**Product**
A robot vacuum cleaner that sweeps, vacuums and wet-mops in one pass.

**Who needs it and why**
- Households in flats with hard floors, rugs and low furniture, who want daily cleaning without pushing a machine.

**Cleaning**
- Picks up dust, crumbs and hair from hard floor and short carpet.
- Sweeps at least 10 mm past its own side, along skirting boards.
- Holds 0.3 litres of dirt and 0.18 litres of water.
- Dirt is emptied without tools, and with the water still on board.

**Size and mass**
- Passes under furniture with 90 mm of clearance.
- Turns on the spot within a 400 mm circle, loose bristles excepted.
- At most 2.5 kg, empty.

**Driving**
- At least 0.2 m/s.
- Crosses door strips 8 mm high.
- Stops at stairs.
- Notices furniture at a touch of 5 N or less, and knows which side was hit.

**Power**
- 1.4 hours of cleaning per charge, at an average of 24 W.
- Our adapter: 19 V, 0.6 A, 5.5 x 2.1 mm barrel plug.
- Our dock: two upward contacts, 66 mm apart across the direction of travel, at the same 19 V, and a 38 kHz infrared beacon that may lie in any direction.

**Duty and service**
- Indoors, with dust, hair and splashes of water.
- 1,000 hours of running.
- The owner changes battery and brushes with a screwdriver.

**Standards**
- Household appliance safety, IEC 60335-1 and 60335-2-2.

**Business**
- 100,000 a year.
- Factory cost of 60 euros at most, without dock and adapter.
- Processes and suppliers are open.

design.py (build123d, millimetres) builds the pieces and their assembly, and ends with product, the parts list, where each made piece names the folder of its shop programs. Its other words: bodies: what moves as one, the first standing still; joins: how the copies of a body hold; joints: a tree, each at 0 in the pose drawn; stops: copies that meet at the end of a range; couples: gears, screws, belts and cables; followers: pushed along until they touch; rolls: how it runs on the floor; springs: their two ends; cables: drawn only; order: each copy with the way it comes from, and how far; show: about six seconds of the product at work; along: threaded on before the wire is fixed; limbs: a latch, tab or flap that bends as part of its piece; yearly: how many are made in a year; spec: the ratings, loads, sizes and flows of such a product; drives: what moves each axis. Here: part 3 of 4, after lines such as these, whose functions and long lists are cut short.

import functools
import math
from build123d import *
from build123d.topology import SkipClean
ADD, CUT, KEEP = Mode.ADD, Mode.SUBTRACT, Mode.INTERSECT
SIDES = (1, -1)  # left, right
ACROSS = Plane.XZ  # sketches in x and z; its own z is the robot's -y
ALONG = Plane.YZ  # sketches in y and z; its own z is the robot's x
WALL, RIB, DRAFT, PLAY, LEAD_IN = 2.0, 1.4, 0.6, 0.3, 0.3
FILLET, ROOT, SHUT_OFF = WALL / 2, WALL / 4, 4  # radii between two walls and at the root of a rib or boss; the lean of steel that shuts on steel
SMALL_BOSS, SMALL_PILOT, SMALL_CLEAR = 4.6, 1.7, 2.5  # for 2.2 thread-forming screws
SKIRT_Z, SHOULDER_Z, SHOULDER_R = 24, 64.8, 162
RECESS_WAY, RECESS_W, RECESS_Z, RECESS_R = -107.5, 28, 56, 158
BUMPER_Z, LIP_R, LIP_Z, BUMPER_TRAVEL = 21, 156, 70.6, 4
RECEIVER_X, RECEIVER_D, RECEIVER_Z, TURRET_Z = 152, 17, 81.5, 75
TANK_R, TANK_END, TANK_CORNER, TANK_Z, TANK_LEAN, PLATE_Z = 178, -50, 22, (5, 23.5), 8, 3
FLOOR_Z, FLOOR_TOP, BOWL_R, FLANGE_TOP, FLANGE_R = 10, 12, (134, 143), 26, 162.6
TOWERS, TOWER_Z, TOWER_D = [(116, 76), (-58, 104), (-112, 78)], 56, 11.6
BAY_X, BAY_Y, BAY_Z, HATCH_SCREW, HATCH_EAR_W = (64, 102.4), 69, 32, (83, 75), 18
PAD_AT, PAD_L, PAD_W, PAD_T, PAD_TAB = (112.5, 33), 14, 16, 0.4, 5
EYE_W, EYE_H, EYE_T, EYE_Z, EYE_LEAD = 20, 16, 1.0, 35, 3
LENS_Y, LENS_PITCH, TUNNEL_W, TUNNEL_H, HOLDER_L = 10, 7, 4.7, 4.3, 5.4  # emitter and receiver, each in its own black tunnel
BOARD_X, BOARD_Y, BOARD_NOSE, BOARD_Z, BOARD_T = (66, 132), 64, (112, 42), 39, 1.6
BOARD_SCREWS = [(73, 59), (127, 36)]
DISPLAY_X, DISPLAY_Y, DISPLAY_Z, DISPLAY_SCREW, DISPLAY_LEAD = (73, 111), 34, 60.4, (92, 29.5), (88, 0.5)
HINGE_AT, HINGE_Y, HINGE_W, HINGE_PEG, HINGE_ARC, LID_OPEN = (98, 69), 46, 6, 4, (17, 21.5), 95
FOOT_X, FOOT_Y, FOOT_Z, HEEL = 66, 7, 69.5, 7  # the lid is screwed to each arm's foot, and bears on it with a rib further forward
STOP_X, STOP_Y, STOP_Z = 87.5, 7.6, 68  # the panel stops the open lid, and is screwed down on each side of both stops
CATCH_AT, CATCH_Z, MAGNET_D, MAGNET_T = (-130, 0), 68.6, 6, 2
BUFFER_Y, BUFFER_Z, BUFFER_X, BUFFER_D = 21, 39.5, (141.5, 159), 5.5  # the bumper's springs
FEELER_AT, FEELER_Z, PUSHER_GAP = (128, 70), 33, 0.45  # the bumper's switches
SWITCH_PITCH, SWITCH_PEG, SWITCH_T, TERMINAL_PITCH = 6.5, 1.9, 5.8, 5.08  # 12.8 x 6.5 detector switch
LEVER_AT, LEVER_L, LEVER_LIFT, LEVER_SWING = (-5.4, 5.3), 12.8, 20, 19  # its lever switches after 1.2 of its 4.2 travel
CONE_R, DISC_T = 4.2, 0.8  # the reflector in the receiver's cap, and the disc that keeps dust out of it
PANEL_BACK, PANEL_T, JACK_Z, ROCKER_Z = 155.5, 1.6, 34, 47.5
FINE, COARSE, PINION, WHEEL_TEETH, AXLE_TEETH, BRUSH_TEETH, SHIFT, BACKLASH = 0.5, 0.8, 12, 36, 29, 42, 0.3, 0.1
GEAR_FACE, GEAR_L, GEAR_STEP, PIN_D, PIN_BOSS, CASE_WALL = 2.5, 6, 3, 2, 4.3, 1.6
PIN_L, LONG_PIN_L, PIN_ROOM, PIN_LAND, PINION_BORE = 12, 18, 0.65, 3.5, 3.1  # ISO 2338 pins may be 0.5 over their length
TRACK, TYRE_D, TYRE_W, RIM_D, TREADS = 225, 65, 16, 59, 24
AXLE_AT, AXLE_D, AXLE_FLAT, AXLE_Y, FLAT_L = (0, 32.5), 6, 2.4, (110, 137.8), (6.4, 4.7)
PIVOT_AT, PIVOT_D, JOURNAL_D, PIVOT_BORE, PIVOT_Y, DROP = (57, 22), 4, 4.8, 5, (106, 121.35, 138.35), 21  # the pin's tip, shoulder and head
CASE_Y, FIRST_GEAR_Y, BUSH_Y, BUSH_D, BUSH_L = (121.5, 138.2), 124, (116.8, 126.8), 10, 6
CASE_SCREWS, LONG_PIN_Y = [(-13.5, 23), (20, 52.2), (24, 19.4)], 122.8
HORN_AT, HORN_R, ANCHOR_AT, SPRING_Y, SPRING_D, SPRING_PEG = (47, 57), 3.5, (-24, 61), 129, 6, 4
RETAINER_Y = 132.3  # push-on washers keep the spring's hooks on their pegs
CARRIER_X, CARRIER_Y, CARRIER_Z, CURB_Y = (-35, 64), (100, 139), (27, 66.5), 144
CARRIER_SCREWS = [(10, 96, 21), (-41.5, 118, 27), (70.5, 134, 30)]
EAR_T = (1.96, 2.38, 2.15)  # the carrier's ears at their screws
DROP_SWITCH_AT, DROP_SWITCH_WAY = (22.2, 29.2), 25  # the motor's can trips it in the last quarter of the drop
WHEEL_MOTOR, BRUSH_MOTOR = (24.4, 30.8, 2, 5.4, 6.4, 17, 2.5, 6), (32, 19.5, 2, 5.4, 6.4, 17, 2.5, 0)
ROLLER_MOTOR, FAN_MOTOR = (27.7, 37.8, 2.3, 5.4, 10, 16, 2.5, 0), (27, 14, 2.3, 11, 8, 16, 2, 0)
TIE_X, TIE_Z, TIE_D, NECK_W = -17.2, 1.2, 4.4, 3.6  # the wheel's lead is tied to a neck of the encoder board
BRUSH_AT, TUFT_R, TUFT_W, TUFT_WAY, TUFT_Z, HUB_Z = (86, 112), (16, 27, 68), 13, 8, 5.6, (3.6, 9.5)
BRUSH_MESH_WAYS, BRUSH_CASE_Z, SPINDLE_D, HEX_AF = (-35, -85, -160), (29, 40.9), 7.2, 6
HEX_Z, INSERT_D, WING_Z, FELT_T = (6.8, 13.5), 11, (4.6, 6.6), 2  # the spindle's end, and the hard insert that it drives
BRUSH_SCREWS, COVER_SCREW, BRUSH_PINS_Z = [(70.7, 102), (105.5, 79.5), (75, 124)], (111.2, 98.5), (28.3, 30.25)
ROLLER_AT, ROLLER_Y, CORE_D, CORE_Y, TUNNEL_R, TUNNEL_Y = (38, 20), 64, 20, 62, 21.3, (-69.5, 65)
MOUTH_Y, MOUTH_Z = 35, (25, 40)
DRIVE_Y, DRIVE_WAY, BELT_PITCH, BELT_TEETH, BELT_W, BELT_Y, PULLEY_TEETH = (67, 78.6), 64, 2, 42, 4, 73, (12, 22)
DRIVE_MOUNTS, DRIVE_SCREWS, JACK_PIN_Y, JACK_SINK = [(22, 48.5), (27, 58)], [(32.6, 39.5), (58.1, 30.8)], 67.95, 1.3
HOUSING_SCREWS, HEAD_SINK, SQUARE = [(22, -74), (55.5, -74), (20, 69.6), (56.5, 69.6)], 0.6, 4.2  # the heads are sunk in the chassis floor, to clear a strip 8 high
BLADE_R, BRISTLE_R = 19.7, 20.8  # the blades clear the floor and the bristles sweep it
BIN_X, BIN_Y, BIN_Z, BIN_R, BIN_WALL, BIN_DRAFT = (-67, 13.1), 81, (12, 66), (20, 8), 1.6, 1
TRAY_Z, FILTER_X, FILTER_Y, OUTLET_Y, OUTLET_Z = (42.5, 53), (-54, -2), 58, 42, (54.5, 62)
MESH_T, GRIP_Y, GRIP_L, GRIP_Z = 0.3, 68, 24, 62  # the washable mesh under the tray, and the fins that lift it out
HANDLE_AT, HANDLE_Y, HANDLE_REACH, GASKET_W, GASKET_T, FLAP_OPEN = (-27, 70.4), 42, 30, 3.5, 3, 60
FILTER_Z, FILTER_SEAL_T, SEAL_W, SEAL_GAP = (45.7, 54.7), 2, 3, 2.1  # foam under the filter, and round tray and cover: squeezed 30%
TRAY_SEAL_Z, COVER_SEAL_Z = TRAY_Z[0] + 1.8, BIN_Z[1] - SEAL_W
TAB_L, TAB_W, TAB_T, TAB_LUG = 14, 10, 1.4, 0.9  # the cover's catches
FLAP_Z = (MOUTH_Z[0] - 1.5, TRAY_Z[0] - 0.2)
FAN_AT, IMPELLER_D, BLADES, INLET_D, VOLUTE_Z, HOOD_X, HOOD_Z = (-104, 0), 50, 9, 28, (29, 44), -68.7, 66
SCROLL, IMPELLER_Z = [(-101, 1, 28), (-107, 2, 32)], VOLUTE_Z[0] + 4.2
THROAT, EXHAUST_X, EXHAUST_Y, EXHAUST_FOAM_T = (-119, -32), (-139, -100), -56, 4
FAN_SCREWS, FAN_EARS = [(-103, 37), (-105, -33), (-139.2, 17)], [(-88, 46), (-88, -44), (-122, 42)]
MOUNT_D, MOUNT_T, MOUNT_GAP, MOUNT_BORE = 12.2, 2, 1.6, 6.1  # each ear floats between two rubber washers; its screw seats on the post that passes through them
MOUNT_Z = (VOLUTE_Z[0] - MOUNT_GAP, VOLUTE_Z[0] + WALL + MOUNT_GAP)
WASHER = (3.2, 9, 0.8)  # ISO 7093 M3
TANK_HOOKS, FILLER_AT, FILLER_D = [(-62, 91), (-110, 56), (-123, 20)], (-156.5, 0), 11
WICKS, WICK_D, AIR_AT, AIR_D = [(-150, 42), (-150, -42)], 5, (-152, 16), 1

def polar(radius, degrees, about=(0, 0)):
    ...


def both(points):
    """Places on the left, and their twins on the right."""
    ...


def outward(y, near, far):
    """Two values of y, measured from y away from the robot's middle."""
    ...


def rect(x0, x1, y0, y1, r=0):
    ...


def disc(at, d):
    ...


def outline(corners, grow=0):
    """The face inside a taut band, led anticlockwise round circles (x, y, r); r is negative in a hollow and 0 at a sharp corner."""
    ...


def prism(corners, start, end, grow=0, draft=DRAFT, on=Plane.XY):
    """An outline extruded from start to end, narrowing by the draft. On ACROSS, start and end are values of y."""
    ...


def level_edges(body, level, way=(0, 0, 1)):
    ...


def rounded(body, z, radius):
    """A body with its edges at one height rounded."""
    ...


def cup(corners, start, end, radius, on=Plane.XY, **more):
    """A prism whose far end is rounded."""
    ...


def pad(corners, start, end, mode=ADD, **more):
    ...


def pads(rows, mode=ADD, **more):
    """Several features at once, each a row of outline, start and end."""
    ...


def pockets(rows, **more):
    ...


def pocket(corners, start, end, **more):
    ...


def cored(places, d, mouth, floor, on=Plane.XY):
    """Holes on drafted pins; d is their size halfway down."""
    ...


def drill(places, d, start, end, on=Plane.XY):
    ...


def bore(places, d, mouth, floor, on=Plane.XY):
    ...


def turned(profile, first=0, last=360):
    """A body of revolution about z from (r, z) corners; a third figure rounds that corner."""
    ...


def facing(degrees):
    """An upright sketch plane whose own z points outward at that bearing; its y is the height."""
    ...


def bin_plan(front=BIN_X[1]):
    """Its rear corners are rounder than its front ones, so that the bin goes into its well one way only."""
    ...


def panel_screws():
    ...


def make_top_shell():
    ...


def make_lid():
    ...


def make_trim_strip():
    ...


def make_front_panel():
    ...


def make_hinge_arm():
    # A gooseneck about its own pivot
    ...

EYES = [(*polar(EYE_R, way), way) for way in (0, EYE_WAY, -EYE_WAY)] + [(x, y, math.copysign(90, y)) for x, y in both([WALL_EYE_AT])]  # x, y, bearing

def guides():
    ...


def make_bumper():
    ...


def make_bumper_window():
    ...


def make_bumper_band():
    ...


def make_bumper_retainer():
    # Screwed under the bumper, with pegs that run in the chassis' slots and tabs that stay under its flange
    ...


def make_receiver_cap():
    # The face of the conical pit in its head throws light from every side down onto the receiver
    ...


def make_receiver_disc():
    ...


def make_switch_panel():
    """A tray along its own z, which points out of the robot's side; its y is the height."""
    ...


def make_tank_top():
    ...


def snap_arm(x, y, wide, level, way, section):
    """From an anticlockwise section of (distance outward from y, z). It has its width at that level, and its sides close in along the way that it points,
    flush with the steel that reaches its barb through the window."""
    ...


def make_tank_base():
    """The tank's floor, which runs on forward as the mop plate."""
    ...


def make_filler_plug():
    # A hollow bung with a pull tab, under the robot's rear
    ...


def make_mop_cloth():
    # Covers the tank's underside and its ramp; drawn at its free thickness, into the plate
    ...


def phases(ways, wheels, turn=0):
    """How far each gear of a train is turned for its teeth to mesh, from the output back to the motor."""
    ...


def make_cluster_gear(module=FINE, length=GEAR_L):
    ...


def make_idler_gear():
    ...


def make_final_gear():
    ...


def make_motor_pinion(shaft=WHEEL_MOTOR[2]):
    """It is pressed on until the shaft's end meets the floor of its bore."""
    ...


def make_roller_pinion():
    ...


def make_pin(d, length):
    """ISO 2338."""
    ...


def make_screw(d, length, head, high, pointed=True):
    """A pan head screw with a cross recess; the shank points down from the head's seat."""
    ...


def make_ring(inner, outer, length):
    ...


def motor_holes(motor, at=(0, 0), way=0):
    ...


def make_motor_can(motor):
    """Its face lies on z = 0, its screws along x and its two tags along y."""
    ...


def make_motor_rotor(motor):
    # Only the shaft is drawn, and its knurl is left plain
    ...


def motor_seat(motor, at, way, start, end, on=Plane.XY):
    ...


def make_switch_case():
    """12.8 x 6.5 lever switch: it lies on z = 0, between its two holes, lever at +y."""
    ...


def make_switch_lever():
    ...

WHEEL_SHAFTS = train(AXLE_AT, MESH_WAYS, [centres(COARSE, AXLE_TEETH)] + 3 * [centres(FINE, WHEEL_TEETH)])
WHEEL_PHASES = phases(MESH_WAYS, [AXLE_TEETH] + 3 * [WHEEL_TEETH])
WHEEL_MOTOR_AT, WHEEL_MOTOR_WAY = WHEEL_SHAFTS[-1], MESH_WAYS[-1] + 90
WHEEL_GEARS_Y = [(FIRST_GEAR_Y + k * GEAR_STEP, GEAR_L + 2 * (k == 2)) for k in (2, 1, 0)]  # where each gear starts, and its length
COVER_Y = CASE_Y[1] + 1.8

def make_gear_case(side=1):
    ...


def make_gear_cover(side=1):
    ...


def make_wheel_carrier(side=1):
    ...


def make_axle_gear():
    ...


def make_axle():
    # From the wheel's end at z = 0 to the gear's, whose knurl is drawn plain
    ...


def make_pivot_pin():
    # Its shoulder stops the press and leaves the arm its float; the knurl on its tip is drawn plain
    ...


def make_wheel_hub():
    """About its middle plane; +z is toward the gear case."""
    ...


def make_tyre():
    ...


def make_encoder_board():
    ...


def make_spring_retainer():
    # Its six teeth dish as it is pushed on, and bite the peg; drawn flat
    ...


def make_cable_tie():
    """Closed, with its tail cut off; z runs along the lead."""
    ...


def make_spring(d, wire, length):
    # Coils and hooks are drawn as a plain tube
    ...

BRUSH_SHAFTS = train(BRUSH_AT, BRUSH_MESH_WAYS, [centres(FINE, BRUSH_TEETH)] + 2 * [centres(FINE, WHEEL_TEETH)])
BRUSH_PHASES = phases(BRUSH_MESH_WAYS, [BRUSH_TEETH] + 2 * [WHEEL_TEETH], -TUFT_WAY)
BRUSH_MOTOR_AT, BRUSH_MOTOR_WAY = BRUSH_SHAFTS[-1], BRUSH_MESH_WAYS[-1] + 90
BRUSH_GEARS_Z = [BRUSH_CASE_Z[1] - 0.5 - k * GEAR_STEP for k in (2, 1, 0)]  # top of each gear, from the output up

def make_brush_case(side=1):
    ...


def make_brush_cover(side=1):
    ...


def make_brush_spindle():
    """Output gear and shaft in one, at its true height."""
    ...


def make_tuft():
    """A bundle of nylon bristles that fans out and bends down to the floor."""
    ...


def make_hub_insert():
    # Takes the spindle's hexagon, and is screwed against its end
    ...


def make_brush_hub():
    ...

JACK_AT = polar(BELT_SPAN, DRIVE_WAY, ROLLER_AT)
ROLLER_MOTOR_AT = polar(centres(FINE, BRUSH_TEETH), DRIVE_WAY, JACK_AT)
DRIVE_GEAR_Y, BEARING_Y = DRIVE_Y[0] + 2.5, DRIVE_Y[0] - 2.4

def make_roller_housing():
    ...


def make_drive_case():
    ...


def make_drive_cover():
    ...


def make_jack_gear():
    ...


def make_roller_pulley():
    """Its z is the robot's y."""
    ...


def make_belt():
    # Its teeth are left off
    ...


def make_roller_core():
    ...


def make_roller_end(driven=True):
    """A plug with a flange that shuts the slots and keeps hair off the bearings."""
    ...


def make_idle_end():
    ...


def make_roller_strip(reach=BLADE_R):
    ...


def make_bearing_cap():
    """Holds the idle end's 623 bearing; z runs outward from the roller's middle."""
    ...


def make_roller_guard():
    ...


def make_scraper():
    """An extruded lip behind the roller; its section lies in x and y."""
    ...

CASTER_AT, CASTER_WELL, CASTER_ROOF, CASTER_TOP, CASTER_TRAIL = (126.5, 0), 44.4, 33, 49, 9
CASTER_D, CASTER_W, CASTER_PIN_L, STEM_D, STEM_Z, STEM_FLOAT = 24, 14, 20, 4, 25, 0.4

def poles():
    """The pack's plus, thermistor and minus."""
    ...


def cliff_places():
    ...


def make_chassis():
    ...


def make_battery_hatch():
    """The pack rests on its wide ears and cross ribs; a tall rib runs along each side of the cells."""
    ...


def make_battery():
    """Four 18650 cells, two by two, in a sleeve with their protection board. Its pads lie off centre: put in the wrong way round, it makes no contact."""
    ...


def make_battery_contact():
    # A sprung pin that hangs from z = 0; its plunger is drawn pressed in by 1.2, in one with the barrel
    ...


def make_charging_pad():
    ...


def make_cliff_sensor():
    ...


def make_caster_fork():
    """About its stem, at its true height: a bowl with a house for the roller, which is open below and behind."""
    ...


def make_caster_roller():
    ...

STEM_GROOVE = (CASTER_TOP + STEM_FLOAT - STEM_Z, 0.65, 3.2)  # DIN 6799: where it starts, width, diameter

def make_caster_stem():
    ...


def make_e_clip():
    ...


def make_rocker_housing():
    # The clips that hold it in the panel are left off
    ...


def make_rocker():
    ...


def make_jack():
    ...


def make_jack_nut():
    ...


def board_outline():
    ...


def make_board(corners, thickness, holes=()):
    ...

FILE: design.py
def make_main_board():
    with BuildPart() as board:
        add(make_board(board_outline(), BOARD_T, both(BOARD_SCREWS)))
        drill(poles(), 1.1, 0, BOARD_T)
        pocket([(CASTER_AT[0] - 3, 0, 5), (BOARD_X[1] + 5, 0, 5)], 0, BOARD_T, draft=0)  # round the caster's socket
    return board.part


def make_display_board():
    return make_board(rect(*DISPLAY_X, -DISPLAY_Y, DISPLAY_Y), BOARD_T, both([DISPLAY_SCREW]))


def make_infrared_board():
    return make_board(rect(-EYE_W / 2, EYE_W / 2, 0, EYE_H), EYE_T)


def make_eye_holder():
    """Lies on its board, about the point between emitter and receiver."""
    half, reach = TUNNEL_H / 2, LENS_PITCH / 2 + TUNNEL_W / 2
    with BuildPart() as holder:
        pad(rect(-reach - 1.1, reach + 1.1, -half - 1.15, half + 1.15, 1.2), 0, HOLDER_L)
        pockets([(rect(side * reach, side * (reach - TUNNEL_W), -half, half, 0.3), HOLDER_L, 0) for side in SIDES], grow=0.06)
    return holder.part


def make_receiver():
    """It lies on its back, about the axis of its lens."""
    with BuildPart() as receiver:
        pad(rect(-3.2, 2.3, -2.5, 2.5), 0, 2.9, draft=0)
        with Locations((0, 0, 2.9)):
            Sphere(1.8)
    return receiver.part


# ---- Dust bin and fan

BIN_PLAN = bin_plan()


def bin_inset(z):
    """How far the bin's outside lies within its plan at that height."""
    return (BIN_Z[1] - z) * math.tan(math.radians(BIN_DRAFT))


def bin_catches():
    return both([(HANDLE_AT[0], BIN_Y)])


def tab_window(x, y, outer, low):
    """The tapered room over a catch's barb, down to that height."""
    high, catch = BIN_Z[1] + 4, BIN_Z[1] - TAB_L - 0.35
    inner = [((catch - z) * math.tan(math.radians(SHUT_OFF)), z) for z in (high, low)]
    return snap_arm(x, y, TAB_W, BIN_Z[1], -1, [*inner, (outer, low), (outer, high)])


def bin_rim(z, inner, outer):
    """A band as high as a foam ring, between two distances outward from that ring's seat."""
    seat_at = -bin_inset(z + SEAL_W / 2) - BIN_WALL - SEAL_GAP
    return prism(BIN_PLAN, z, z + SEAL_W, grow=seat_at + outer, draft=0) - prism(BIN_PLAN, z, z + SEAL_W, grow=seat_at + inner, draft=0)


@functools.cache
def make_bin():
    low, top = BIN_Z
    with BuildPart() as box:
        add(cup(BIN_PLAN, top, low, FILLET + BIN_WALL, draft=BIN_DRAFT))
        add(cup(BIN_PLAN, top, low + BIN_WALL, FILLET, grow=-BIN_WALL, draft=BIN_DRAFT), mode=CUT)
        for x, y in both([(BIN_X[0] + 22, BIN_Y), (BIN_X[1] - 16, BIN_Y)]):
            pad(rect(x - 0.8, x + 0.8, y - math.copysign(1.4, y), y - math.copysign(6, y)), low + 1, TRAY_Z[0], draft=0.5)  # the tray rests on these
        pocket(rect(-MOUTH_Y, MOUTH_Y, *MOUTH_Z, 3), BIN_X[1] + 1, BIN_X[1] - 4, draft=0, on=ALONG)
        pocket(rect(-OUTLET_Y, OUTLET_Y, *OUTLET_Z, 2), BIN_X[0] - 1, BIN_X[0] + 4, draft=0, on=ALONG)
        for x, y in bin_catches():
            pad(rect(x - TAB_W / 2, x + TAB_W / 2, *outward(y, -1, TAB_LUG)), top, top - TAB_L, draft=0.5)
    return box.part


@functools.cache
def make_bin_cover():
    top = BIN_Z[1]
    x, z = HANDLE_AT
    with BuildPart() as cover:
        pad(BIN_PLAN, top, top + BIN_WALL, draft=0)
        add(bin_rim(COVER_SEAL_Z, -1.3, 0))
        for side in SIDES:  # these ribs hold the filter on its gasket, and the tray down
            pad(rect(FILTER_X[0] + 8, FILTER_X[1] - 8, side * (FILTER_Y - 0.8), side * (FILTER_Y - 2.2), 0.5), top, FILTER_Z[1])
        fillet(level_edges(cover, top).filter_by(lambda edge: outline(BIN_PLAN, -1).is_inside(edge.position_at(0.5) - (0, 0, top))), ROOT)
        inner, catch = TAB_LUG + 0.2, top - TAB_L - 0.05
        for cx, y in bin_catches():  # square barbs, since the handle carries the bin by them; a fingernail lifts each tab with 5 N
            pad(rect(cx - 8.5, cx + 8.5, *outward(y, -2, inner + TAB_T + 0.8), 0.8), top, top + BIN_WALL, draft=0)
            add(snap_arm(cx, y, TAB_W, top, -1, [(inner + TAB_T + 0.2, top + 0.5), (inner + 0.13, top + 0.5), (inner + 0.13, top), (inner, catch), (0.05, catch), (0.05, catch - 0.6), (inner + 0.1, catch - 2.8), (inner + TAB_T - 0.1, catch - 2.8)]))
            add(tab_window(cx, y, inner + 0.13, top), mode=CUT)
        for side in SIDES:
            pad(rect(x - 3.5, x + 3.5, side * (HANDLE_Y + 2.3), side * (HANDLE_Y + 6.3)), top + 1, z + 2.6)
            drill([(x, z)], PIN_D - 0.02, side * HANDLE_Y, side * (HANDLE_Y + 7), ACROSS)
    return cover.part


def make_bin_handle():
    """About its pivot, folded flat."""
    frame = rect(-HANDLE_REACH, 10, -HANDLE_Y - 2, HANDLE_Y + 2, 9)
    with BuildPart() as handle:
        for side in SIDES:
            pad(frame, 0, side * 2.1, draft=0)
        pocket(frame, -3, 3, grow=-4.2, draft=0)
        pocket(rect(0, 12, -50, 50), -3, 3, draft=0)
        for side in SIDES:
            pad(disc((0, 0), 4.2), side * (HANDLE_Y - 2.2), side * (HANDLE_Y + 2), draft=0, on=ACROSS)
        pad(rect(-HANDLE_REACH + 0.5, -HANDLE_REACH + 3.5, -5, 5), -2.1, BIN_Z[1] + BIN_WALL - HANDLE_AT[1], draft=0)  # rests on the cover
        drill([(0, 0)], PIN_D + 0.2, -50, 50, ACROSS)
    return handle.part


@functools.cache
def make_filter_tray():
    low, top = TRAY_Z
    fit = -BIN_WALL - bin_inset(low) - 0.15
    frame = rect(*FILTER_X, -FILTER_Y, FILTER_Y, 2)
    with BuildPart() as tray:
        pad(BIN_PLAN, low, low + 1.8, grow=fit, draft=0)
        pad(frame, low + 1, top, grow=1.7)
        pads([(rect(x - GRIP_L / 2, x + GRIP_L / 2, y - 0.95, y + 0.95, 0.6), low + 1, GRIP_Z) for x, y in both([(HANDLE_AT[0], GRIP_Y)])])
        fillet([edge for wire in tray.faces().filter_by(Plane.XY).sort_by(Axis.Z)[1].inner_wires() for edge in wire.edges()], FILLET)
        add(cup(frame, top, low + 1.8, FILLET, grow=0.1), mode=CUT)
        rim = bin_rim(TRAY_SEAL_Z, -1.3, 0)
        add(rim)
        fillet(level_edges(tray, TRAY_SEAL_Z).filter_by(lambda edge: rim.distance_to(edge.position_at(0.5)) < 0.001), ROOT)
        pitch = 2 * (FILTER_Y - 2) / 14
        for k in range(14):  # the grille carries the mesh
            y = (k - 6.5) * pitch
            add([prism(rect(x0, x1, y - 2.9, y + 2.9), low, low + 1.8, draft=0) for x0, x1 in ((FILTER_X[0] + SEAL_W, sum(FILTER_X) / 2 - 1), (sum(FILTER_X) / 2 + 1, FILTER_X[1] - SEAL_W))], mode=CUT)
    return tray.part


def make_mesh_filter():
    # Woven nylon that keeps hair and grit off the pleats; drawn as a plain sheet
    with BuildPart() as sheet:
        pad(rect(*FILTER_X, -FILTER_Y, FILTER_Y, 2), 0, MESH_T, grow=1, draft=0)
    return sheet.part


def make_filter():
    low, top = FILTER_Z
    with BuildPart() as pleats:
        pad(rect(*FILTER_X, -FILTER_Y, FILTER_Y, 2), low, top, draft=0)
        add([prism([(y - 2, top, 0), (y, low + 1.5, 0), (y + 2, top, 0)], FILTER_X[0] + 2, FILTER_X[1] - 2, draft=0, on=ALONG) for y in range(-FILTER_Y + 6, FILTER_Y - 3, 5)], mode=CUT)
    return pleats.part


def make_filter_gasket():
    with BuildPart() as gasket:
        pad(rect(*FILTER_X, -FILTER_Y, FILTER_Y, 2), 0, FILTER_SEAL_T, draft=0)
        pocket(rect(FILTER_X[0] + SEAL_W, FILTER_X[1] - SEAL_W, SEAL_W - FILTER_Y, FILTER_Y - SEAL_W, 1), 0, FILTER_SEAL_T, draft=0)
    return gasket.part


def make_tray_seal(z=TRAY_SEAL_Z):
    with BuildPart() as seal:
        add(bin_rim(z, 0, SEAL_W + 0.03).translate((0, 0, -z)))
    return seal.part


def make_cover_seal():
    return make_tray_seal(COVER_SEAL_Z)


def make_gasket(half, z):
    with BuildPart() as gasket:
        pad(rect(-half, half, *z, 3), 0, GASKET_T, grow=GASKET_W, draft=0)
        pocket(rect(-half, half, *z, 3), 0, GASKET_T, draft=0)
    return gasket.part


def make_inlet_gasket():
    return make_gasket(MOUTH_Y, MOUTH_Z)


def make_outlet_gasket():
    return make_gasket(OUTLET_Y, OUTLET_Z)


def make_inlet_flap():
    with BuildPart() as flap:
        pad(rect(-MOUTH_Y - 2, MOUTH_Y + 2, *FLAP_Z, 1), 0, 0.5, draft=0)
    return flap.part


def scroll(start, end, grow=0, radius=0, **more):
    """The spiral and its duct, which widens so that the air passes the foam slowly; the far end is rounded, except at the duct's mouth."""
    (x, y), rear, mouth = THROAT, EXHAUST_X[0] + 0.2, EXHAUST_Y + (grow or -3)
    duct = [(rear, mouth, 0), (x + (EXHAUST_X[1] - x) * (mouth - y) / (EXHAUST_Y - y), mouth, 0), (x, y, 0), (x, 0, 0), (rear, 0, 0)]
    spiral, duct = (prism(plan, start, end, grow=grow, **more) for plan in (SCROLL, duct))
    return rounded(spiral, end, radius) + duct.fillet(radius, level_edges(duct, end).sort_by(Axis.Y)[1:]) if radius else spiral + duct


def fan_ear(x, y):
    return [(x, y, MOUNT_D / 2 + 0.5), ((x + FAN_AT[0]) / 2, (y + FAN_AT[1]) / 2, 7)]


@functools.cache
def make_volute():
    low, rim = VOLUTE_Z
    with BuildPart() as volute:
        add(scroll(rim, low, 1.8, WALL))
        for at in FAN_SCREWS:
            pad(disc(at, SMALL_BOSS + 0.8), rim, low)
        for at in FAN_EARS:
            pad(fan_ear(*at), low + WALL, low, draft=0)
        add(scroll(rim, low + WALL, radius=FILLET), mode=CUT)
        motor_seat(FAN_MOTOR, FAN_AT, 0, low, low + WALL)
        cored(FAN_SCREWS, SMALL_PILOT, rim, rim - 11)
        drill(FAN_EARS, MOUNT_BORE + 0.3, low, low + WALL)
    return volute.part


HOOD_PLAN = [(HOOD_X - 3.5, -OUTLET_Y - 2.4, 1.5), (HOOD_X - 3.5, OUTLET_Y + 2.4, 1.5), (*FAN_AT, INLET_D / 2 + 2.5)]


def make_volute_cover():
    """It is the hood's floor too, so that the fan draws only through the bin."""
    rim = VOLUTE_Z[1]
    top = rim + WALL
    with BuildPart() as cover:
        add(scroll(rim, top, 1.8, draft=0))
        pad(HOOD_PLAN, rim, top, grow=1.8, draft=0)
        for at in FAN_SCREWS:
            pad(disc(at, SMALL_BOSS + 0.8), rim, top, draft=0)
        pad(HOOD_PLAN, top, top + 1.5, grow=-0.1, draft=0)  # lapped seam
        pocket(HOOD_PLAN, top, top + 1.5, grow=-1.2, draft=0)
        pocket(disc(FAN_AT, INLET_D + 2), top, rim, draft=26)
        drill(FAN_SCREWS, SMALL_CLEAR, rim, top)
    return cover.part


@functools.cache
def make_fan_hood():
    """Leads the air from the bin's outlet down into the fan."""
    low = VOLUTE_Z[1] + WALL
    with BuildPart() as hood:
        add(cup(HOOD_PLAN, low, HOOD_Z, FILLET + 1.8, grow=1.8))
        pad(HOOD_PLAN[:2], low, HOOD_Z, grow=1.8)  # the gasket's seat keeps its full height
        for at in FAN_SCREWS:
            pad([(*at, 3.4), (*FAN_AT, 3)], low, low + 1.8, draft=0)
        add(cup(HOOD_PLAN, low, HOOD_Z - 1.8, FILLET), mode=CUT)
        pocket(rect(-OUTLET_Y, OUTLET_Y, *OUTLET_Z, 2), HOOD_X + 1, HOOD_X - 3.5, draft=0, on=ALONG)
        drill(FAN_SCREWS, SMALL_CLEAR, low, low + 1.8)
    return hood.part


def make_impeller():
    """Backward-curved blades on a disc that starts at z = 0. It is pressed on until the shaft's end meets the floor of its bore."""
    r, high, floor = IMPELLER_D / 2, 10.2, VOLUTE_Z[0] + FAN_MOTOR[3] - IMPELLER_Z
    blade = [(*polar(12, 0), 0.65), (*polar(18.5, -16), 0.75), (*polar(r - 0.8, -42), 0.65)]
    with BuildPart() as impeller:
        pad(disc((0, 0), IMPELLER_D), 0, 1.4, draft=0)
        add(turned([(0, 1), (3.4, 1), (2.6, floor + 1.2), (0, floor + 1.2)]))
        vane = prism(blade[:2], 1, high, draft=0.5) + prism(blade[1:], 1, high, draft=0.5)
        add([vane.rotate(Axis.Z, k * 360 / BLADES) for k in range(BLADES)])
        bore([(0, 0)], FAN_MOTOR[2] - 0.06, 0, floor)
    return impeller.part


def make_exhaust_foam():
    with BuildPart() as foam:
        pad(rect(EXHAUST_X[0] - 2, EXHAUST_X[1] + 2.4, VOLUTE_Z[0], VOLUTE_Z[1] + WALL, 1), 0, EXHAUST_FOAM_T, draft=0)
    return foam.part


def make_fan_mount():
    return make_ring(MOUNT_BORE, MOUNT_D, MOUNT_T)


def make_felt_washer():
    return make_ring(SPINDLE_D - 0.6, INSERT_D, FELT_T)


def make_wick():
    return make_ring(0, WICK_D + 0.2, 4)


# ---- Places


def across(at, y, side=1, turn=0, way=1):
    """On an axis along y, through (x, z): the piece's z points outward on that side (inward for way -1)."""
    x, z = polar(1, turn)
    return Plane((at[0], side * y, at[1]), x_dir=(x, 0, z), z_dir=(0, side * way, 0)).location


def upright(at, z, side=1, turn=0, way=1):
    """On an upright axis, through (x, y) or its twin on the right: the piece's z points up (down for way -1)."""
    return Plane((at[0], side * at[1], z), x_dir=(*polar(1, side * turn), 0), z_dir=(0, 0, way)).location


def leaning(x, z, lean, way):
    """On a wall across the robot that passes through x at height z and leans forward; the piece's y is the height."""
    plane = Plane((x - z * math.tan(math.radians(lean)), 0, 0), x_dir=(0, way, 0), z_dir=(way, 0, 0))
    return Pos(plane.origin) * Rot(0, lean, 0) * Pos(-plane.origin) * plane.location


def drop_switch(side):
    return across(DROP_SWITCH_AT, side * CARRIER_Y[0] + SWITCH_T * (side < 0), 1, DROP_SWITCH_WAY - 90, -1)


def feeler(side):
    return upright(FEELER_AT, FEELER_Z, side) * Rot(0, 0, -90)


def on_shaft(motor):
    """How far a pinion's mouth lies from its motor's face."""
    return motor[3] - PINION_BORE


SPRING_WAY = math.degrees(math.atan2(HORN_AT[1] - ANCHOR_AT[1], HORN_AT[0] - ANCHOR_AT[0]))
SPRING_ENDS = polar(SPRING_PEG / 2 + 0.04, SPRING_WAY, ANCHOR_AT), polar(-SPRING_PEG / 2 - 0.04, SPRING_WAY, HORN_AT)
SPRING_WIRE, BUFFER_WIRE = 0.7, 0.4
ROLLER_TURN = 45
ENCODER_Y = CASE_Y[0] - WHEEL_MOTOR[1]
SWITCH_PANEL = facing(RECESS_WAY).location
JACK_PHASES = phases([DRIVE_WAY], [BRUSH_TEETH])


def make_wheel_spring():
    return make_spring(SPRING_D, SPRING_WIRE, math.dist(*SPRING_ENDS))


def make_bumper_spring():
    return make_spring(BUFFER_D, BUFFER_WIRE, BUFFER_X[1] - BUFFER_X[0])


def copies(part, places):
    return [place * part for place in places]


def tapping(d, length):
    return make_screw(d, length, *{2.2: (4.2, 1.8), 2.9: (5.5, 2.4)}[d])


def machine_screw(d, length):
    return make_screw(d, length, *{2: (4, 1.6), 2.5: (5, 2.1), 3: (5.6, 2.4)}[d], pointed=False)


if __name__ == "__main__":
    here = Location()
    roller = across(ROLLER_AT, 0, 1, ROLLER_TURN)
    idle = across(ROLLER_AT, 0, -1, ROLLER_TURN)
    wheels = [across(AXLE_AT, TRACK / 2, s) for s in SIDES]
    wheel_motors = [across(WHEEL_MOTOR_AT, CASE_Y[0], s, WHEEL_MOTOR_WAY) for s in SIDES]

    encoders = [across(WHEEL_MOTOR_AT, ENCODER_Y, s, WHEEL_MOTOR_WAY + 180, -1) for s in SIDES]
    brush_motors = [upright(BRUSH_MOTOR_AT, BRUSH_CASE_Z[1] + WALL, s, BRUSH_MOTOR_WAY, -1) for s in SIDES]
    brushes = [upright(BRUSH_AT, 0, s, BRUSH_PHASES[0]) for s in SIDES]
    roller_motor = across(ROLLER_MOTOR_AT, DRIVE_Y[0], 1, DRIVE_WAY + 90)
    fan_motor = upright(FAN_AT, VOLUTE_Z[0])
    caster = upright(CASTER_AT, 0)
    eyes = [Pos(x, y, EYE_Z) * facing(way).location * Pos(0, 0, -EYE_T / 2) for x, y, way in EYES]
    assembly = Compound(children=[
        here * make_chassis(),  # Chassis-1
        here * make_top_shell(),  # Top shell-1
        here * make_front_panel(),  # Front panel-1
        *copies(tapping(2.2, 6.5), [upright(at, STOP_Z - WALL, way=-1) for at in panel_screws()]),  # Panel screw
        *copies(tapping(2.9, 9.5), [upright(at, TOWER_Z - WALL, way=-1) for at in both(TOWERS)]),  # Shell screw
        here * make_lid(),  # Lid-1
        here * make_trim_strip(),  # Trim strip-1
        *copies(make_hinge_arm(), [Pos(HINGE_AT[0], s * HINGE_Y, HINGE_AT[1]) for s in SIDES]),  # Hinge arm
        *copies(tapping(2.2, 6.5), [upright((FOOT_X, s * HINGE_Y + t * FOOT_Y), FOOT_Z - WALL, way=-1) for s in SIDES for t in SIDES]),  # Hinge screw
        *copies(make_pin(MAGNET_D, MAGNET_T), [upright(CATCH_AT, z) for z in (CATCH_Z - MAGNET_T, CATCH_Z)]),  # Magnet
        here * make_bumper(),  # Bumper-1
        here * make_bumper_window(),  # Bumper window-1
        here * make_bumper_band(),  # Bumper band-1
        here * make_bumper_retainer(),  # Bumper retainer-1
        *copies(tapping(2.2, 9.5), [upright(at, SKIRT_Z - PLAY - WALL, way=-1) for at in guides()]),  # Retainer screw
        *copies(make_bumper_spring(), [Pos(BUFFER_X[0], s * BUFFER_Y, BUFFER_Z) * ALONG.location for s in SIDES]),  # Bumper spring
        Pos(RECEIVER_X, 0) * make_receiver_cap(),  # Receiver cap-1
        Pos(RECEIVER_X, 0, RECEIVER_Z - DISC_T) * make_receiver_disc(),  # Receiver disc-1
        Pos(RECEIVER_X, 0, LIP_Z + 0.1) * make_receiver(),  # Dock receiver-1
        *copies(make_switch_case(), [feeler(s) for s in SIDES] + [drop_switch(s) for s in SIDES]),  # Lever switch
        *copies(make_switch_lever(), [feeler(s) for s in SIDES] + [drop_switch(s) for s in SIDES]),  # Switch lever
        SWITCH_PANEL * make_switch_panel(),  # Switch panel-1
        SWITCH_PANEL * Pos(0, ROCKER_Z, PANEL_BACK + PANEL_T) * make_rocker_housing(),  # Power switch-1
        SWITCH_PANEL * Pos(0, ROCKER_Z, PANEL_BACK + PANEL_T) * make_rocker(),  # Rocker-1
        SWITCH_PANEL * Pos(0, JACK_Z, PANEL_BACK + PANEL_T) * make_jack(),  # Charging socket-1
        SWITCH_PANEL * Pos(0, JACK_Z, PANEL_BACK - 2) * make_jack_nut(),  # Socket nut-1
        here * make_tank_top(),  # Tank top-1
        here * make_tank_base(),  # Tank base-1
        upright(FILLER_AT, TANK_Z[1]) * make_filler_plug(),  # Filler plug-1
        *copies(make_wick(), [upright(at, PLATE_Z) for at in WICKS]),  # Wick
        here * make_mop_cloth(),  # Mop cloth-1
        here * make_wheel_carrier(),  # Left wheel carrier-1
        here * make_wheel_carrier(-1),  # Right wheel carrier-1
        *copies(tapping(2.9, 9.5), [upright((x, y), z + t) for (*at, z), t in zip(CARRIER_SCREWS, EAR_T) for x, y in both([at])]),  # Carrier screw
        here * make_gear_case(),  # Left gear case-1
        here * make_gear_case(-1),  # Right gear case-1
        here * make_gear_cover(),  # Left gear cover-1
        here * make_gear_cover(-1),  # Right gear cover-1
        *copies(tapping(2.2, 6.5), [across(at, COVER_Y, s) for s in SIDES for at in CASE_SCREWS]),  # Case screw
        *copies(make_pivot_pin(), [across(PIVOT_AT, PIVOT_Y[0], s) for s in SIDES]),  # Pivot pin
        *copies(make_wheel_spring(), [Pos(SPRING_ENDS[0][0], s * SPRING_Y, SPRING_ENDS[0][1]) * Rot(0, 90 - SPRING_WAY, 0) for s in SIDES]),  # Wheel spring
        *copies(make_spring_retainer(), [across(at, RETAINER_Y, s) for s in SIDES for at in (ANCHOR_AT, HORN_AT)]),  # Spring retainer
        *copies(make_motor_can(WHEEL_MOTOR), wheel_motors),  # Wheel motor
        *copies(make_motor_rotor(WHEEL_MOTOR), wheel_motors),  # Wheel rotor
        *copies(make_encoder_board(), encoders),  # Encoder board
        *copies(make_cable_tie(), [e * Pos(TIE_X, 0, TIE_Z) * ALONG.location for e in encoders]),  # Cable tie
        *copies(make_ring(WHEEL_MOTOR[2] + 0.05, 10, 2.5), [across(WHEEL_MOTOR_AT, ENCODER_Y - 5.7, s) for s in SIDES]),  # Encoder magnet
        *copies(machine_screw(2.5, 5), [m * Pos(*at, WALL) for m in wheel_motors + brush_motors for at in motor_holes(WHEEL_MOTOR)] + [roller_motor * Pos(*at, WALL) for at in motor_holes(ROLLER_MOTOR)]),  # Motor screw
        *copies(make_motor_pinion(), [across(WHEEL_MOTOR_AT, CASE_Y[0] + on_shaft(WHEEL_MOTOR), s, WHEEL_PHASES[4]) for s in SIDES] + [upright(BRUSH_MOTOR_AT, BRUSH_CASE_Z[1] + WALL - on_shaft(BRUSH_MOTOR), s, BRUSH_PHASES[3], -1) for s in SIDES]),  # Motor pinion
        *copies(make_cluster_gear(), [across(WHEEL_SHAFTS[3], WHEEL_GEARS_Y[2][0], s, WHEEL_PHASES[3]) for s in SIDES] + [upright(BRUSH_SHAFTS[2], BRUSH_GEARS_Z[2], s, BRUSH_PHASES[2], -1) for s in SIDES]),  # Cluster gear
        *copies(make_idler_gear(), [across(WHEEL_SHAFTS[2], WHEEL_GEARS_Y[1][0], s, WHEEL_PHASES[2]) for s in SIDES] + [upright(BRUSH_SHAFTS[1], BRUSH_GEARS_Z[1], s, BRUSH_PHASES[1], -1) for s in SIDES]),  # Idler gear
        *copies(make_final_gear(), [across(WHEEL_SHAFTS[1], WHEEL_GEARS_Y[0][0], s, WHEEL_PHASES[1]) for s in SIDES]),  # Final gear
        *copies(make_axle_gear(), [across(AXLE_AT, AXLE_Y[1] - FLAT_L[1], s) for s in SIDES]),  # Axle gear
        *copies(make_pin(PIN_D, LONG_PIN_L), [across(at, LONG_PIN_Y, s) for s in SIDES for at in WHEEL_SHAFTS[1:4]]),  # Long gear pin
        *copies(make_ring(AXLE_D + 0.02, BUSH_D, BUSH_L), [across(AXLE_AT, y, s) for s in SIDES for y in BUSH_Y]),  # Bush
        *copies(make_axle(), [across(AXLE_AT, AXLE_Y[0], s) for s in SIDES]),  # Axle
        *copies(make_wheel_hub(), wheels),  # Wheel hub
        *copies(make_tyre(), wheels),  # Tyre
        *copies(machine_screw(3, 6), [across(AXLE_AT, AXLE_Y[0] - WALL, s, way=-1) for s in SIDES]),  # Wheel screw
        here * make_brush_case(),  # Left brush case-1
        here * make_brush_case(-1),  # Right brush case-1
        here * make_brush_cover(),  # Left brush cover-1
        here * make_brush_cover(-1),  # Right brush cover-1
        *copies(tapping(2.2, 6.5), [upright(COVER_SCREW, BRUSH_CASE_Z[1] + WALL, s) for s in SIDES]),  # Cover screw
        *copies(tapping(2.9, 22), [upright(at, BRUSH_CASE_Z[1] + WALL, s) for s in SIDES for at in BRUSH_SCREWS]),  # Brush drive screw
        *copies(make_motor_can(BRUSH_MOTOR), brush_motors),  # Brush motor
        *copies(make_motor_rotor(BRUSH_MOTOR), brush_motors),  # Brush rotor
        *copies(make_pin(PIN_D, PIN_L), [upright(at, z, s) for s in SIDES for at, z in zip(BRUSH_SHAFTS[1:3], BRUSH_PINS_Z)] + [across(JACK_AT, JACK_PIN_Y)]),  # Gear pin
        *copies(make_brush_spindle(), brushes),  # Brush spindle
        *copies(make_felt_washer(), [upright(BRUSH_AT, HEX_Z[1], s) for s in SIDES]),  # Felt washer
        *copies(make_brush_hub(), brushes),  # Brush hub
        *copies(make_tuft(), [b * Rot(0, 0, way) for b in brushes for way in (0, 120, 240)]),  # Tuft
        *copies(make_hub_insert(), brushes),  # Hub insert
        *copies(tapping(2.2, 6.5), [upright(BRUSH_AT, HEX_Z[0] - RIB, s, way=-1) for s in SIDES]),  # Brush screw
        here * make_roller_housing(),  # Roller housing-1
        *copies(tapping(2.9, 9.5), [upright(at, FLOOR_Z + HEAD_SINK, way=-1) for at in HOUSING_SCREWS]),  # Housing screw
        here * make_drive_case(),  # Drive case-1
        here * make_drive_cover(),  # Drive cover-1
        *copies(tapping(2.2, 6.5), [across(at, DRIVE_Y[1] + WALL) for at in DRIVE_SCREWS] + [across(at, DRIVE_Y[0] + CASE_WALL) for at in DRIVE_MOUNTS]),  # Drive screw
        roller_motor * make_motor_can(ROLLER_MOTOR),  # Roller motor-1
        roller_motor * make_motor_rotor(ROLLER_MOTOR),  # Roller rotor-1
        across(ROLLER_MOTOR_AT, DRIVE_Y[0] + on_shaft(ROLLER_MOTOR), 1, JACK_PHASES[1]) * make_roller_pinion(),  # Roller pinion-1
        across(JACK_AT, DRIVE_GEAR_Y, 1, JACK_PHASES[0]) * make_jack_gear(),  # Jack gear-1
        roller * make_roller_pulley(),  # Roller pulley-1
        here * make_belt(),  # Belt-1
        across(ROLLER_AT, BEARING_Y) * make_ring(8.6, 13, 5),  # Drive bearing outer ring-1
        across(ROLLER_AT, BEARING_Y) * make_ring(6, 8.2, 5),  # Drive bearing inner ring-1
        roller * make_roller_core(),  # Roller core-1
        roller * make_roller_end(),  # Roller drive end-1
        idle * make_idle_end(),  # Roller idle end-1
        *copies(make_roller_strip(), [roller * Rot(0, 0, way) * Rot(0, 90, 0) * Pos(0, 0, -0.95) for way in (0, 180)]),  # Roller blade
        *copies(make_roller_strip(BRISTLE_R), [roller * Rot(0, 0, way) * Rot(0, 90, 0) * Pos(0, 0, -0.95) for way in (90, 270)]),  # Bristle strip
        idle * Pos(0, 0, CORE_Y - 3) * make_pin(3, 12),  # Roller pin-1
        idle * Pos(0, 0, ROLLER_Y + 3) * make_ring(5.6, 10, 4),  # Idle bearing outer ring-1
        idle * Pos(0, 0, ROLLER_Y + 3) * make_ring(3, 5.2, 4),  # Idle bearing inner ring-1
        idle * make_bearing_cap(),  # Bearing cap-1
        here * make_roller_guard(),  # Roller guard-1
        Pos(ROLLER_AT[0] - 27, 0, 0) * ACROSS.location * make_scraper(),  # Scraper-1
        here * make_battery(),  # Battery-1
        here * make_battery_hatch(),  # Battery hatch-1
        *copies(tapping(2.9, 9.5), [upright(at, FLOOR_Z + 2.6, way=-1) for at in both([HATCH_SCREW])]),  # Hatch screw
        *copies(make_charging_pad(), [upright(at, FLOOR_Z - PAD_T - 0.02) for at in both([PAD_AT])]),  # Charging pad
        *copies(make_cliff_sensor(), [upright((x, y), SKIRT_Z, 1, way) for x, y, way in cliff_places()]),  # Cliff sensor
        *copies(make_infrared_board(), eyes),  # Infrared board
        *copies(make_eye_holder(), [eye * Pos(0, LENS_Y, EYE_T + 0.05) for eye in eyes]),  # Eye holder
        Pos(0, 0, BOARD_Z) * make_main_board(),  # Main board-1
        *copies(make_battery_contact(), [upright(at, BOARD_Z) for at in poles()]),  # Battery contact
        Pos(0, 0, DISPLAY_Z) * make_display_board(),  # Display board-1
        *copies(tapping(2.2, 6.5), [upright(at, BOARD_Z + BOARD_T) for at in both(BOARD_SCREWS)] + [upright(at, DISPLAY_Z, way=-1) for at in both([DISPLAY_SCREW])]),  # Board screw
        caster * make_caster_fork(),  # Caster fork-1
        caster * Pos(0, 0, STEM_Z) * make_caster_stem(),  # Caster stem-1
        caster * Pos(0, 0, STEM_Z + STEM_GROOVE[0] + 0.02) * make_e_clip(),  # Stem clip-1
        caster * across((-CASTER_TRAIL, CASTER_D / 2), 0) * make_caster_roller(),  # Caster roller-1
        caster * across((-CASTER_TRAIL, CASTER_D / 2), -CASTER_PIN_L / 2) * make_pin(PIN_D, CASTER_PIN_L),  # Caster pin-1
        here * make_bin(),  # Bin-1
        here * make_bin_cover(),  # Bin cover-1
        Pos(HANDLE_AT[0], 0, HANDLE_AT[1]) * make_bin_handle(),  # Bin handle-1
        *copies(make_pin(PIN_D, 8), [across(HANDLE_AT, HANDLE_Y - 2, s) for s in SIDES]),  # Handle pin
        here * make_filter_tray(),  # Filter tray-1
        Pos(0, 0, TRAY_Z[0] - MESH_T) * make_mesh_filter(),  # Mesh filter-1
        here * make_filter(),  # Filter-1
        Pos(0, 0, TRAY_SEAL_Z) * make_filter_gasket(),  # Filter gasket-1
        Pos(0, 0, TRAY_SEAL_Z) * make_tray_seal(),  # Tray seal-1
        Pos(0, 0, COVER_SEAL_Z) * make_cover_seal(),  # Cover seal-1
        leaning(BIN_X[1] - BIN_WALL - 0.02, BIN_Z[1], BIN_DRAFT, -1) * make_inlet_flap(),  # Inlet flap-1
        leaning(ROLLER_AT[0] - TUNNEL_R - WALL - 0.22, FLOOR_TOP, 0.55, -1) * make_inlet_gasket(),  # Inlet gasket-1
        leaning(HOOD_X - 0.18, VOLUTE_Z[1] + WALL, -DRAFT, 1) * make_outlet_gasket(),  # Outlet gasket-1
        here * make_volute(),  # Volute-1
        here * make_volute_cover(),  # Volute cover-1
        here * make_fan_hood(),  # Fan hood-1
        *copies(tapping(2.2, 9.5), [upright(at, VOLUTE_Z[1] + WALL + 1.8) for at in FAN_SCREWS]),  # Hood screw
        fan_motor * make_motor_can(FAN_MOTOR),  # Fan motor-1
        fan_motor * make_motor_rotor(FAN_MOTOR),  # Fan rotor-1
        *copies(machine_screw(2, 5), [fan_motor * Pos(*at, WALL) for at in motor_holes(FAN_MOTOR)]),  # Fan motor screw
        upright(FAN_AT, IMPELLER_Z) * make_impeller(),  # Impeller-1
        *copies(make_fan_mount(), [upright(at, z) for z in (MOUNT_Z[0], MOUNT_Z[1] - MOUNT_T) for at in FAN_EARS]),  # Fan mount
        *copies(make_ring(*WASHER), [upright(at, MOUNT_Z[1]) for at in FAN_EARS]),  # Fan washer
        *copies(tapping(2.9, 9.5), [upright(at, MOUNT_Z[1] + WASHER[2]) for at in FAN_EARS]),  # Fan screw
        Pos(0, EXHAUST_Y - 0.02, 0) * ACROSS.location * make_exhaust_foam(),  # Exhaust foam-1
    ])


# ---- The product

ROSE, BLACK, SMOKE, GREY, WHITE = "#d8b4a6 paint", "black plastic", "#2b2a2c plastic", "#55585c plastic", "white plastic"
UP, DOWN, AHEAD, BACK = [0, 0, 1], [0, 0, -1], [1, 0, 0], [-1, 0, 0]
HANDS = [(1, 1, "Left", "left"), (2, -1, "Right", "right")]  # copy number, side, names
WHEEL_RATIO, BRUSH_RATIO = AXLE_TEETH / PINION * (WHEEL_TEETH / PINION) ** 3, BRUSH_TEETH / PINION * (WHEEL_TEETH / PINION) ** 2


def made(material, finish, *names, **more):
    return {name: {"folder": name.lower().replace(" ", "_"), "material": material, "finish": finish, **more} for name in names}


def bought(what, *names, **more):
    return {name: {"bought": what, **more} for name in names}


def motor_pieces(name, motor, what, grams):
    pitch = {2: 0.4, 2.5: 0.45}[motor[6]]
    threads = [{"male": False, "d": motor[6], "pitch": pitch, "from": [*at, 0], "to": [*at, -3.6]} for at in motor_holes(motor)]
    return {**bought(what, f"{name} motor", material="steel", finish="zinc steel", grams=grams, threads=threads), **bought(what, f"{name} rotor", material="steel", finish="steel", grams=0.6)}


def named(piece, *numbers):
    return [f"{piece}-{n}" for n in numbers]


def run(piece, n, each):
    """The copies that belong to the n-th of several like units."""
    return named(piece, *range((n - 1) * each + 1, n * each + 1))


def step(names, way=None, travel=30, **more):
    return {"put": [names] if isinstance(names, str) else names, **({"from": way, "travel": travel} if way else {}), **more}


def group(name, *steps):
    return {"group": name, "steps": list(steps)}


def hinge(name, on, at, axis, **more):
    return {"name": name, "type": "hinge", "on": on, "moves": name, "at": list(at), "axis": list(axis), **more}


def on_y(at, y):
    return [at[0], y, at[1]]


def mesh(follows, drive, teeth, pinion, wheel):
    return {"follows": follows, "drive": drive, "ratio": -teeth / PINION, "between": [pinion, wheel]}


def lever_joint(name, place):
    return hinge(name, "chassis", (place * Pos(*LEVER_AT, SWITCH_T / 2)).position, -Plane(place).z_dir, range=[0, LEVER_SWING])


pieces = {
    **made("PC-ABS V0", BLACK, "Chassis", "Battery hatch"),
    **made("ABS", ROSE, "Top shell", "Lid", "Front panel", "Bumper"),
    **made("PC", "#46565a plastic", "Trim strip"),
    **made("PC", SMOKE, "Bumper window"),
    **made("PC", "#cdc3bd plastic", "Receiver cap", "Receiver disc"),
    **made("ABS", BLACK, "Bumper retainer", "Switch panel", "Roller housing", "Drive case", "Drive cover", "Roller core", "Roller drive end", "Roller idle end", "Bearing cap", "Volute", "Volute cover", "Fan hood", "Bin handle", "Wheel hub", "Eye holder"),
    **made("ABS", BLACK, *[f"{hand} {part}" for hand in ("Left", "Right") for part in ("wheel carrier", "gear case", "gear cover", "brush cover")]),
    **made("ABS", "#24262a plastic", "Tank top", "Tank base"),
    **made("ABS", GREY, "Roller guard", "Filter tray"),
    **made("ABS", "clear", "Bin", "Bin cover"),
    **made("acetal (POM)", WHITE, "Cluster gear", "Final gear", "Brush spindle", "Jack gear", "Roller pulley"),
    **made("acetal (POM)", BLACK, "Caster fork"),
    **made("PA6", "#e6dfc8 plastic", "Motor pinion", "Roller pinion", "Idler gear", "Axle gear", "Caster roller"),
    **made("PA6-GF30", BLACK, "Hinge arm"),
    **made("PA6", BLACK, "Impeller", "Hub insert", "Left brush case", "Right brush case"),
    **made("TPE", "black rubber", "Tyre", "Brush hub"),
    **made("rubber EPDM", "black rubber", "Bumper band", "Fan mount", "Scraper", "Inlet flap"),
    **made("silicone", "#8a8d90 rubber", "Filler plug"),
    **made("rubber EPDM", "#d9622b rubber", "Roller blade"),
    **made("foam", "black foam", "Inlet gasket", "Outlet gasket", "Filter gasket", "Tray seal", "Cover seal", "Exhaust foam"),
    **made("felt", "white felt", "Felt washer", "Wick"),
    **made("fabric", "#6d7f94 fabric", "Mop cloth"),
    **made("fabric", "white fabric", "Mesh filter"),
    **made("stainless steel 303", "stainless steel", "Axle", threads=[{"male": False, "d": 3, "pitch": 0.5, "from": [0, 0, 0], "to": [0, 0, 6]}]),
    **made("cold-heading steel C10C", "zinc steel", "Pivot pin", "Caster stem"),
    **made("brass C260", "nickel", "Charging pad"),
    **made("stainless steel 304", "stainless steel", "Wheel spring", "Bumper spring"),
    **made("FR4", "green", "Main board", "Display board", "Infrared board", "Encoder board"),
    **motor_pieces("Wheel", WHEEL_MOTOR, "brushed DC motor 370, 12 V, 5500 rpm, 0.9 A stalled, knurled shaft with tail", 50),
    **motor_pieces("Brush", BRUSH_MOTOR, "flat brushed DC motor 500, 12 V, 5000 rpm, 0.5 A stalled, knurled shaft", 44),
    **motor_pieces("Roller", ROLLER_MOTOR, "brushed DC motor 385, 12 V, 9500 rpm, 4 W, knurled shaft", 75),
    **motor_pieces("Fan", FAN_MOTOR, "brushless fan motor with driver and ball bearings, 14.4 V 15 W, 15000 rpm, knurled shaft", 36),
    **bought("lithium-ion pack, 4 x 18650, 14.4 V 3000 mAh, with protection board, thermistor and contact pads", "Battery", material="lithium cell", finish="blue plastic", grams=205),
    **bought("spring-loaded contact pin, 2 x 7.4 working height, 4 A", "Battery contact", material="brass", finish="gold", grams=0.15),
    **bought("detector switch with long-travel hinged lever, 12.8 x 6.5, 0.3 N, 30 V 0.1 A", "Lever switch", material="pbt", finish=BLACK, grams=0.5),
    **bought("detector switch with long-travel hinged lever, 12.8 x 6.5, 0.3 N, 30 V 0.1 A", "Switch lever", material="stainless steel 301", finish="stainless steel", grams=0.1),
    **bought("KCD11 snap-in power rocker, 1-pole, 3 A", "Power switch", material="pa66", finish=BLACK, grams=1.4),
    **bought("KCD11 snap-in power rocker, 1-pole, 3 A", "Rocker", material="pa66", finish=BLACK, grams=0.5),
    **bought("JACK 5.5x2.1", "Charging socket", finish=BLACK),
    **bought("panel nut M8 x 1", "Socket nut", material="brass", finish="nickel", grams=0.6, threads=[{"male": False, "d": 8, "pitch": 1, "from": [0, 0, 0], "to": [0, 0, 2]}]),
    **bought("infrared receiver module 38 kHz, 3.3 V", "Dock receiver", material="epoxy", finish=BLACK, grams=0.4),
    **bought("reflective infrared cliff sensor in holder, 3.3 V", "Cliff sensor", material="pc", finish=BLACK, grams=1.5),
    **bought("ferrite encoder magnet, 8 poles, 10 x 2.5", "Encoder magnet", material="ferrite", finish=GREY, grams=0.8),
    **bought("nylon bristle tuft", "Tuft", material="nylon bristle", finish=BLACK, grams=0.4, flexible=True),
    **bought("nylon bristle strip 124 x 15", "Bristle strip", material="nylon bristle", finish=BLACK, grams=2, flexible=True),
    **bought("pleated HEPA filter 116 x 52 x 9", "Filter", material="paper", finish="white paper", grams=9),
    **bought("timing belt round-tooth 2 mm, 4 wide, endless, 84 long, 42 teeth", "Belt", material="rubber", finish="black rubber", grams=0.5),
    **bought("sintered bronze bush 6 x 10 x 6", "Bush", material="sintered bronze", finish="bronze", grams=2),
    **bought("sealed ball bearing 686-2RS, 6 x 13 x 5", "Drive bearing outer ring", "Drive bearing inner ring", material="steel", finish="steel"),
    **bought("sealed ball bearing 623-2RS, 3 x 10 x 4", "Idle bearing outer ring", "Idle bearing inner ring", material="steel", finish="steel"),
    **bought("MAGNET 6x2", "Magnet"),
    **bought("DIN6799 3.2", "Stem clip"),
    **bought("grooved pin ISO 8740, 2 x 8", "Handle pin", material="steel", finish="steel", grams=0.2),
    **bought("ISO2338 2x12", "Gear pin"), **bought("ISO2338 2x18", "Long gear pin"),
    **bought("ISO2338 3x12", "Roller pin"),
    **bought("knurled pin 2 x 20, knurled at one end", "Caster pin", material="steel", finish="steel", grams=0.5),
    **bought("toothed push-on retaining clip for a 4 mm stud, 9 across", "Spring retainer", material="spring steel", finish="blackened steel", grams=0.1, flexible=True),
    **bought("large or penny washer ISO7093 M3, 9 x 0.8, zinc steel", "Fan washer", material="mild steel", finish="zinc steel", grams=0.35),
    **bought("miniature nylon cable tie, 2.5 wide", "Cable tie", material="pa66", finish=WHITE, grams=0.1),
    **bought("TAPPING 2.9x9.5", "Shell screw", "Carrier screw", "Housing screw", "Hatch screw", "Fan screw"),
    **bought("TAPPING 2.9x22", "Brush drive screw"),
    **bought("TAPPING 2.2x6.5", "Hinge screw", "Panel screw", "Case screw", "Drive screw", "Board screw", "Brush screw", "Cover screw"),
    **bought("TAPPING 2.2x9.5", "Retainer screw", "Hood screw"),
    **bought("ISO7045 M2.5x5", "Motor screw"), **bought("ISO7045 M2x5", "Fan motor screw"), **bought("ISO7045 M3x6", "Wheel screw"),  # these three come with a thread-locking patch
}

bodies = {
    "chassis": ["Chassis-1"],
    "lid": ["Lid-1", "Trim strip-1", "Magnet-2", *run("Hinge arm", 1, 2), *run("Hinge screw", 1, 4)],
    "bumper": ["Bumper-1", "Bumper window-1", "Bumper band-1", "Bumper retainer-1", "Receiver cap-1", "Receiver disc-1", "Dock receiver-1", *run("Retainer screw", 1, 4)],
    "bin": ["Bin-1", "Bin cover-1", "Filter tray-1", "Mesh filter-1", "Filter-1", "Filter gasket-1", "Inlet flap-1", "Tray seal-1", "Cover seal-1", *run("Handle pin", 1, 2)],
    "bin handle": ["Bin handle-1"],
    "caster": ["Caster fork-1", "Caster stem-1", "Stem clip-1", "Caster pin-1"],
    "caster roller": ["Caster roller-1"],
    "roller": ["Roller core-1", "Roller drive end-1", "Roller idle end-1", "Roller pin-1", "Roller pulley-1", "Drive bearing inner ring-1", "Idle bearing inner ring-1", *run("Roller blade", 1, 2), *run("Bristle strip", 1, 2)],
    "jack gear": ["Jack gear-1"],
    "roller rotor": ["Roller rotor-1", "Roller pinion-1"],
    "fan": ["Fan rotor-1", "Impeller-1"],
    "rocker": ["Rocker-1"],
}
joins = [
    ["Trim strip-1", "Lid-1", "glue"], ["Magnet-2", "Lid-1", "glue"], ["Magnet-1", "Top shell-1", "glue"], ["Front panel-1", "Top shell-1", "glue"],
    ["Bumper window-1", "Bumper-1", "glue"], ["Bumper band-1", "Bumper window-1", "glue"],
    ["Receiver cap-1", "Bumper-1", "glue"], ["Receiver disc-1", "Receiver cap-1", "glue"], ["Dock receiver-1", "Bumper-1", "glue"], ["Power switch-1", "Switch panel-1", "snap"],
    ["Tank top-1", "Tank base-1", "weld"], ["Tank base-1", "Chassis-1", "snap"], ["Filler plug-1", "Tank top-1", "press"],
    ["Mop cloth-1", "Tank base-1", "glue"],  # hook-and-loop tape, so that it peels off for washing
    ["Roller guard-1", "Chassis-1", "snap"], ["Scraper-1", "Roller guard-1", "glue"],
    ["Roller drive end-1", "Roller core-1", "glue"], ["Roller idle end-1", "Roller core-1", "glue"], ["Roller pin-1", "Roller idle end-1", "glue"],
    ["Idle bearing inner ring-1", "Roller pin-1", "press"], ["Idle bearing outer ring-1", "Bearing cap-1", "press"],
    ["Drive bearing inner ring-1", "Roller pulley-1", "press"], ["Drive bearing outer ring-1", "Drive case-1", "press"],
    ["Roller pinion-1", "Roller rotor-1", "press"], ["Impeller-1", "Fan rotor-1", "press"],
    ["Caster stem-1", "Caster fork-1", "press"], ["Caster pin-1", "Caster fork-1", "press"], ["Stem clip-1", "Caster stem-1", "snap"],
    ["Bin cover-1", "Bin-1", "snap"], ["Inlet flap-1", "Bin-1", "glue"], ["Mesh filter-1", "Filter tray-1", "glue"],
    ["Filter gasket-1", "Filter tray-1", "glue"], ["Tray seal-1", "Filter tray-1", "glue"], ["Cover seal-1", "Bin cover-1", "glue"],
    ["Inlet gasket-1", "Roller housing-1", "glue"], ["Outlet gasket-1", "Fan hood-1", "glue"], ["Exhaust foam-1", "Volute-1", "glue"],
    *[[strip, "Roller core-1", "glue"] for strip in run("Roller blade", 1, 2) + run("Bristle strip", 1, 2)],
    *[[pin, "Main board-1", "solder"] for pin in run("Battery contact", 1, 3)],
    *[[sensor, "Chassis-1", "glue"] for sensor in run("Cliff sensor", 1, 4)],
    *[[board, "Chassis-1", "glue"] for board in run("Infrared board", 1, 5)],
    *[[holder, board, "glue"] for holder, board in zip(run("Eye holder", 1, 5), run("Infrared board", 1, 5))],
]
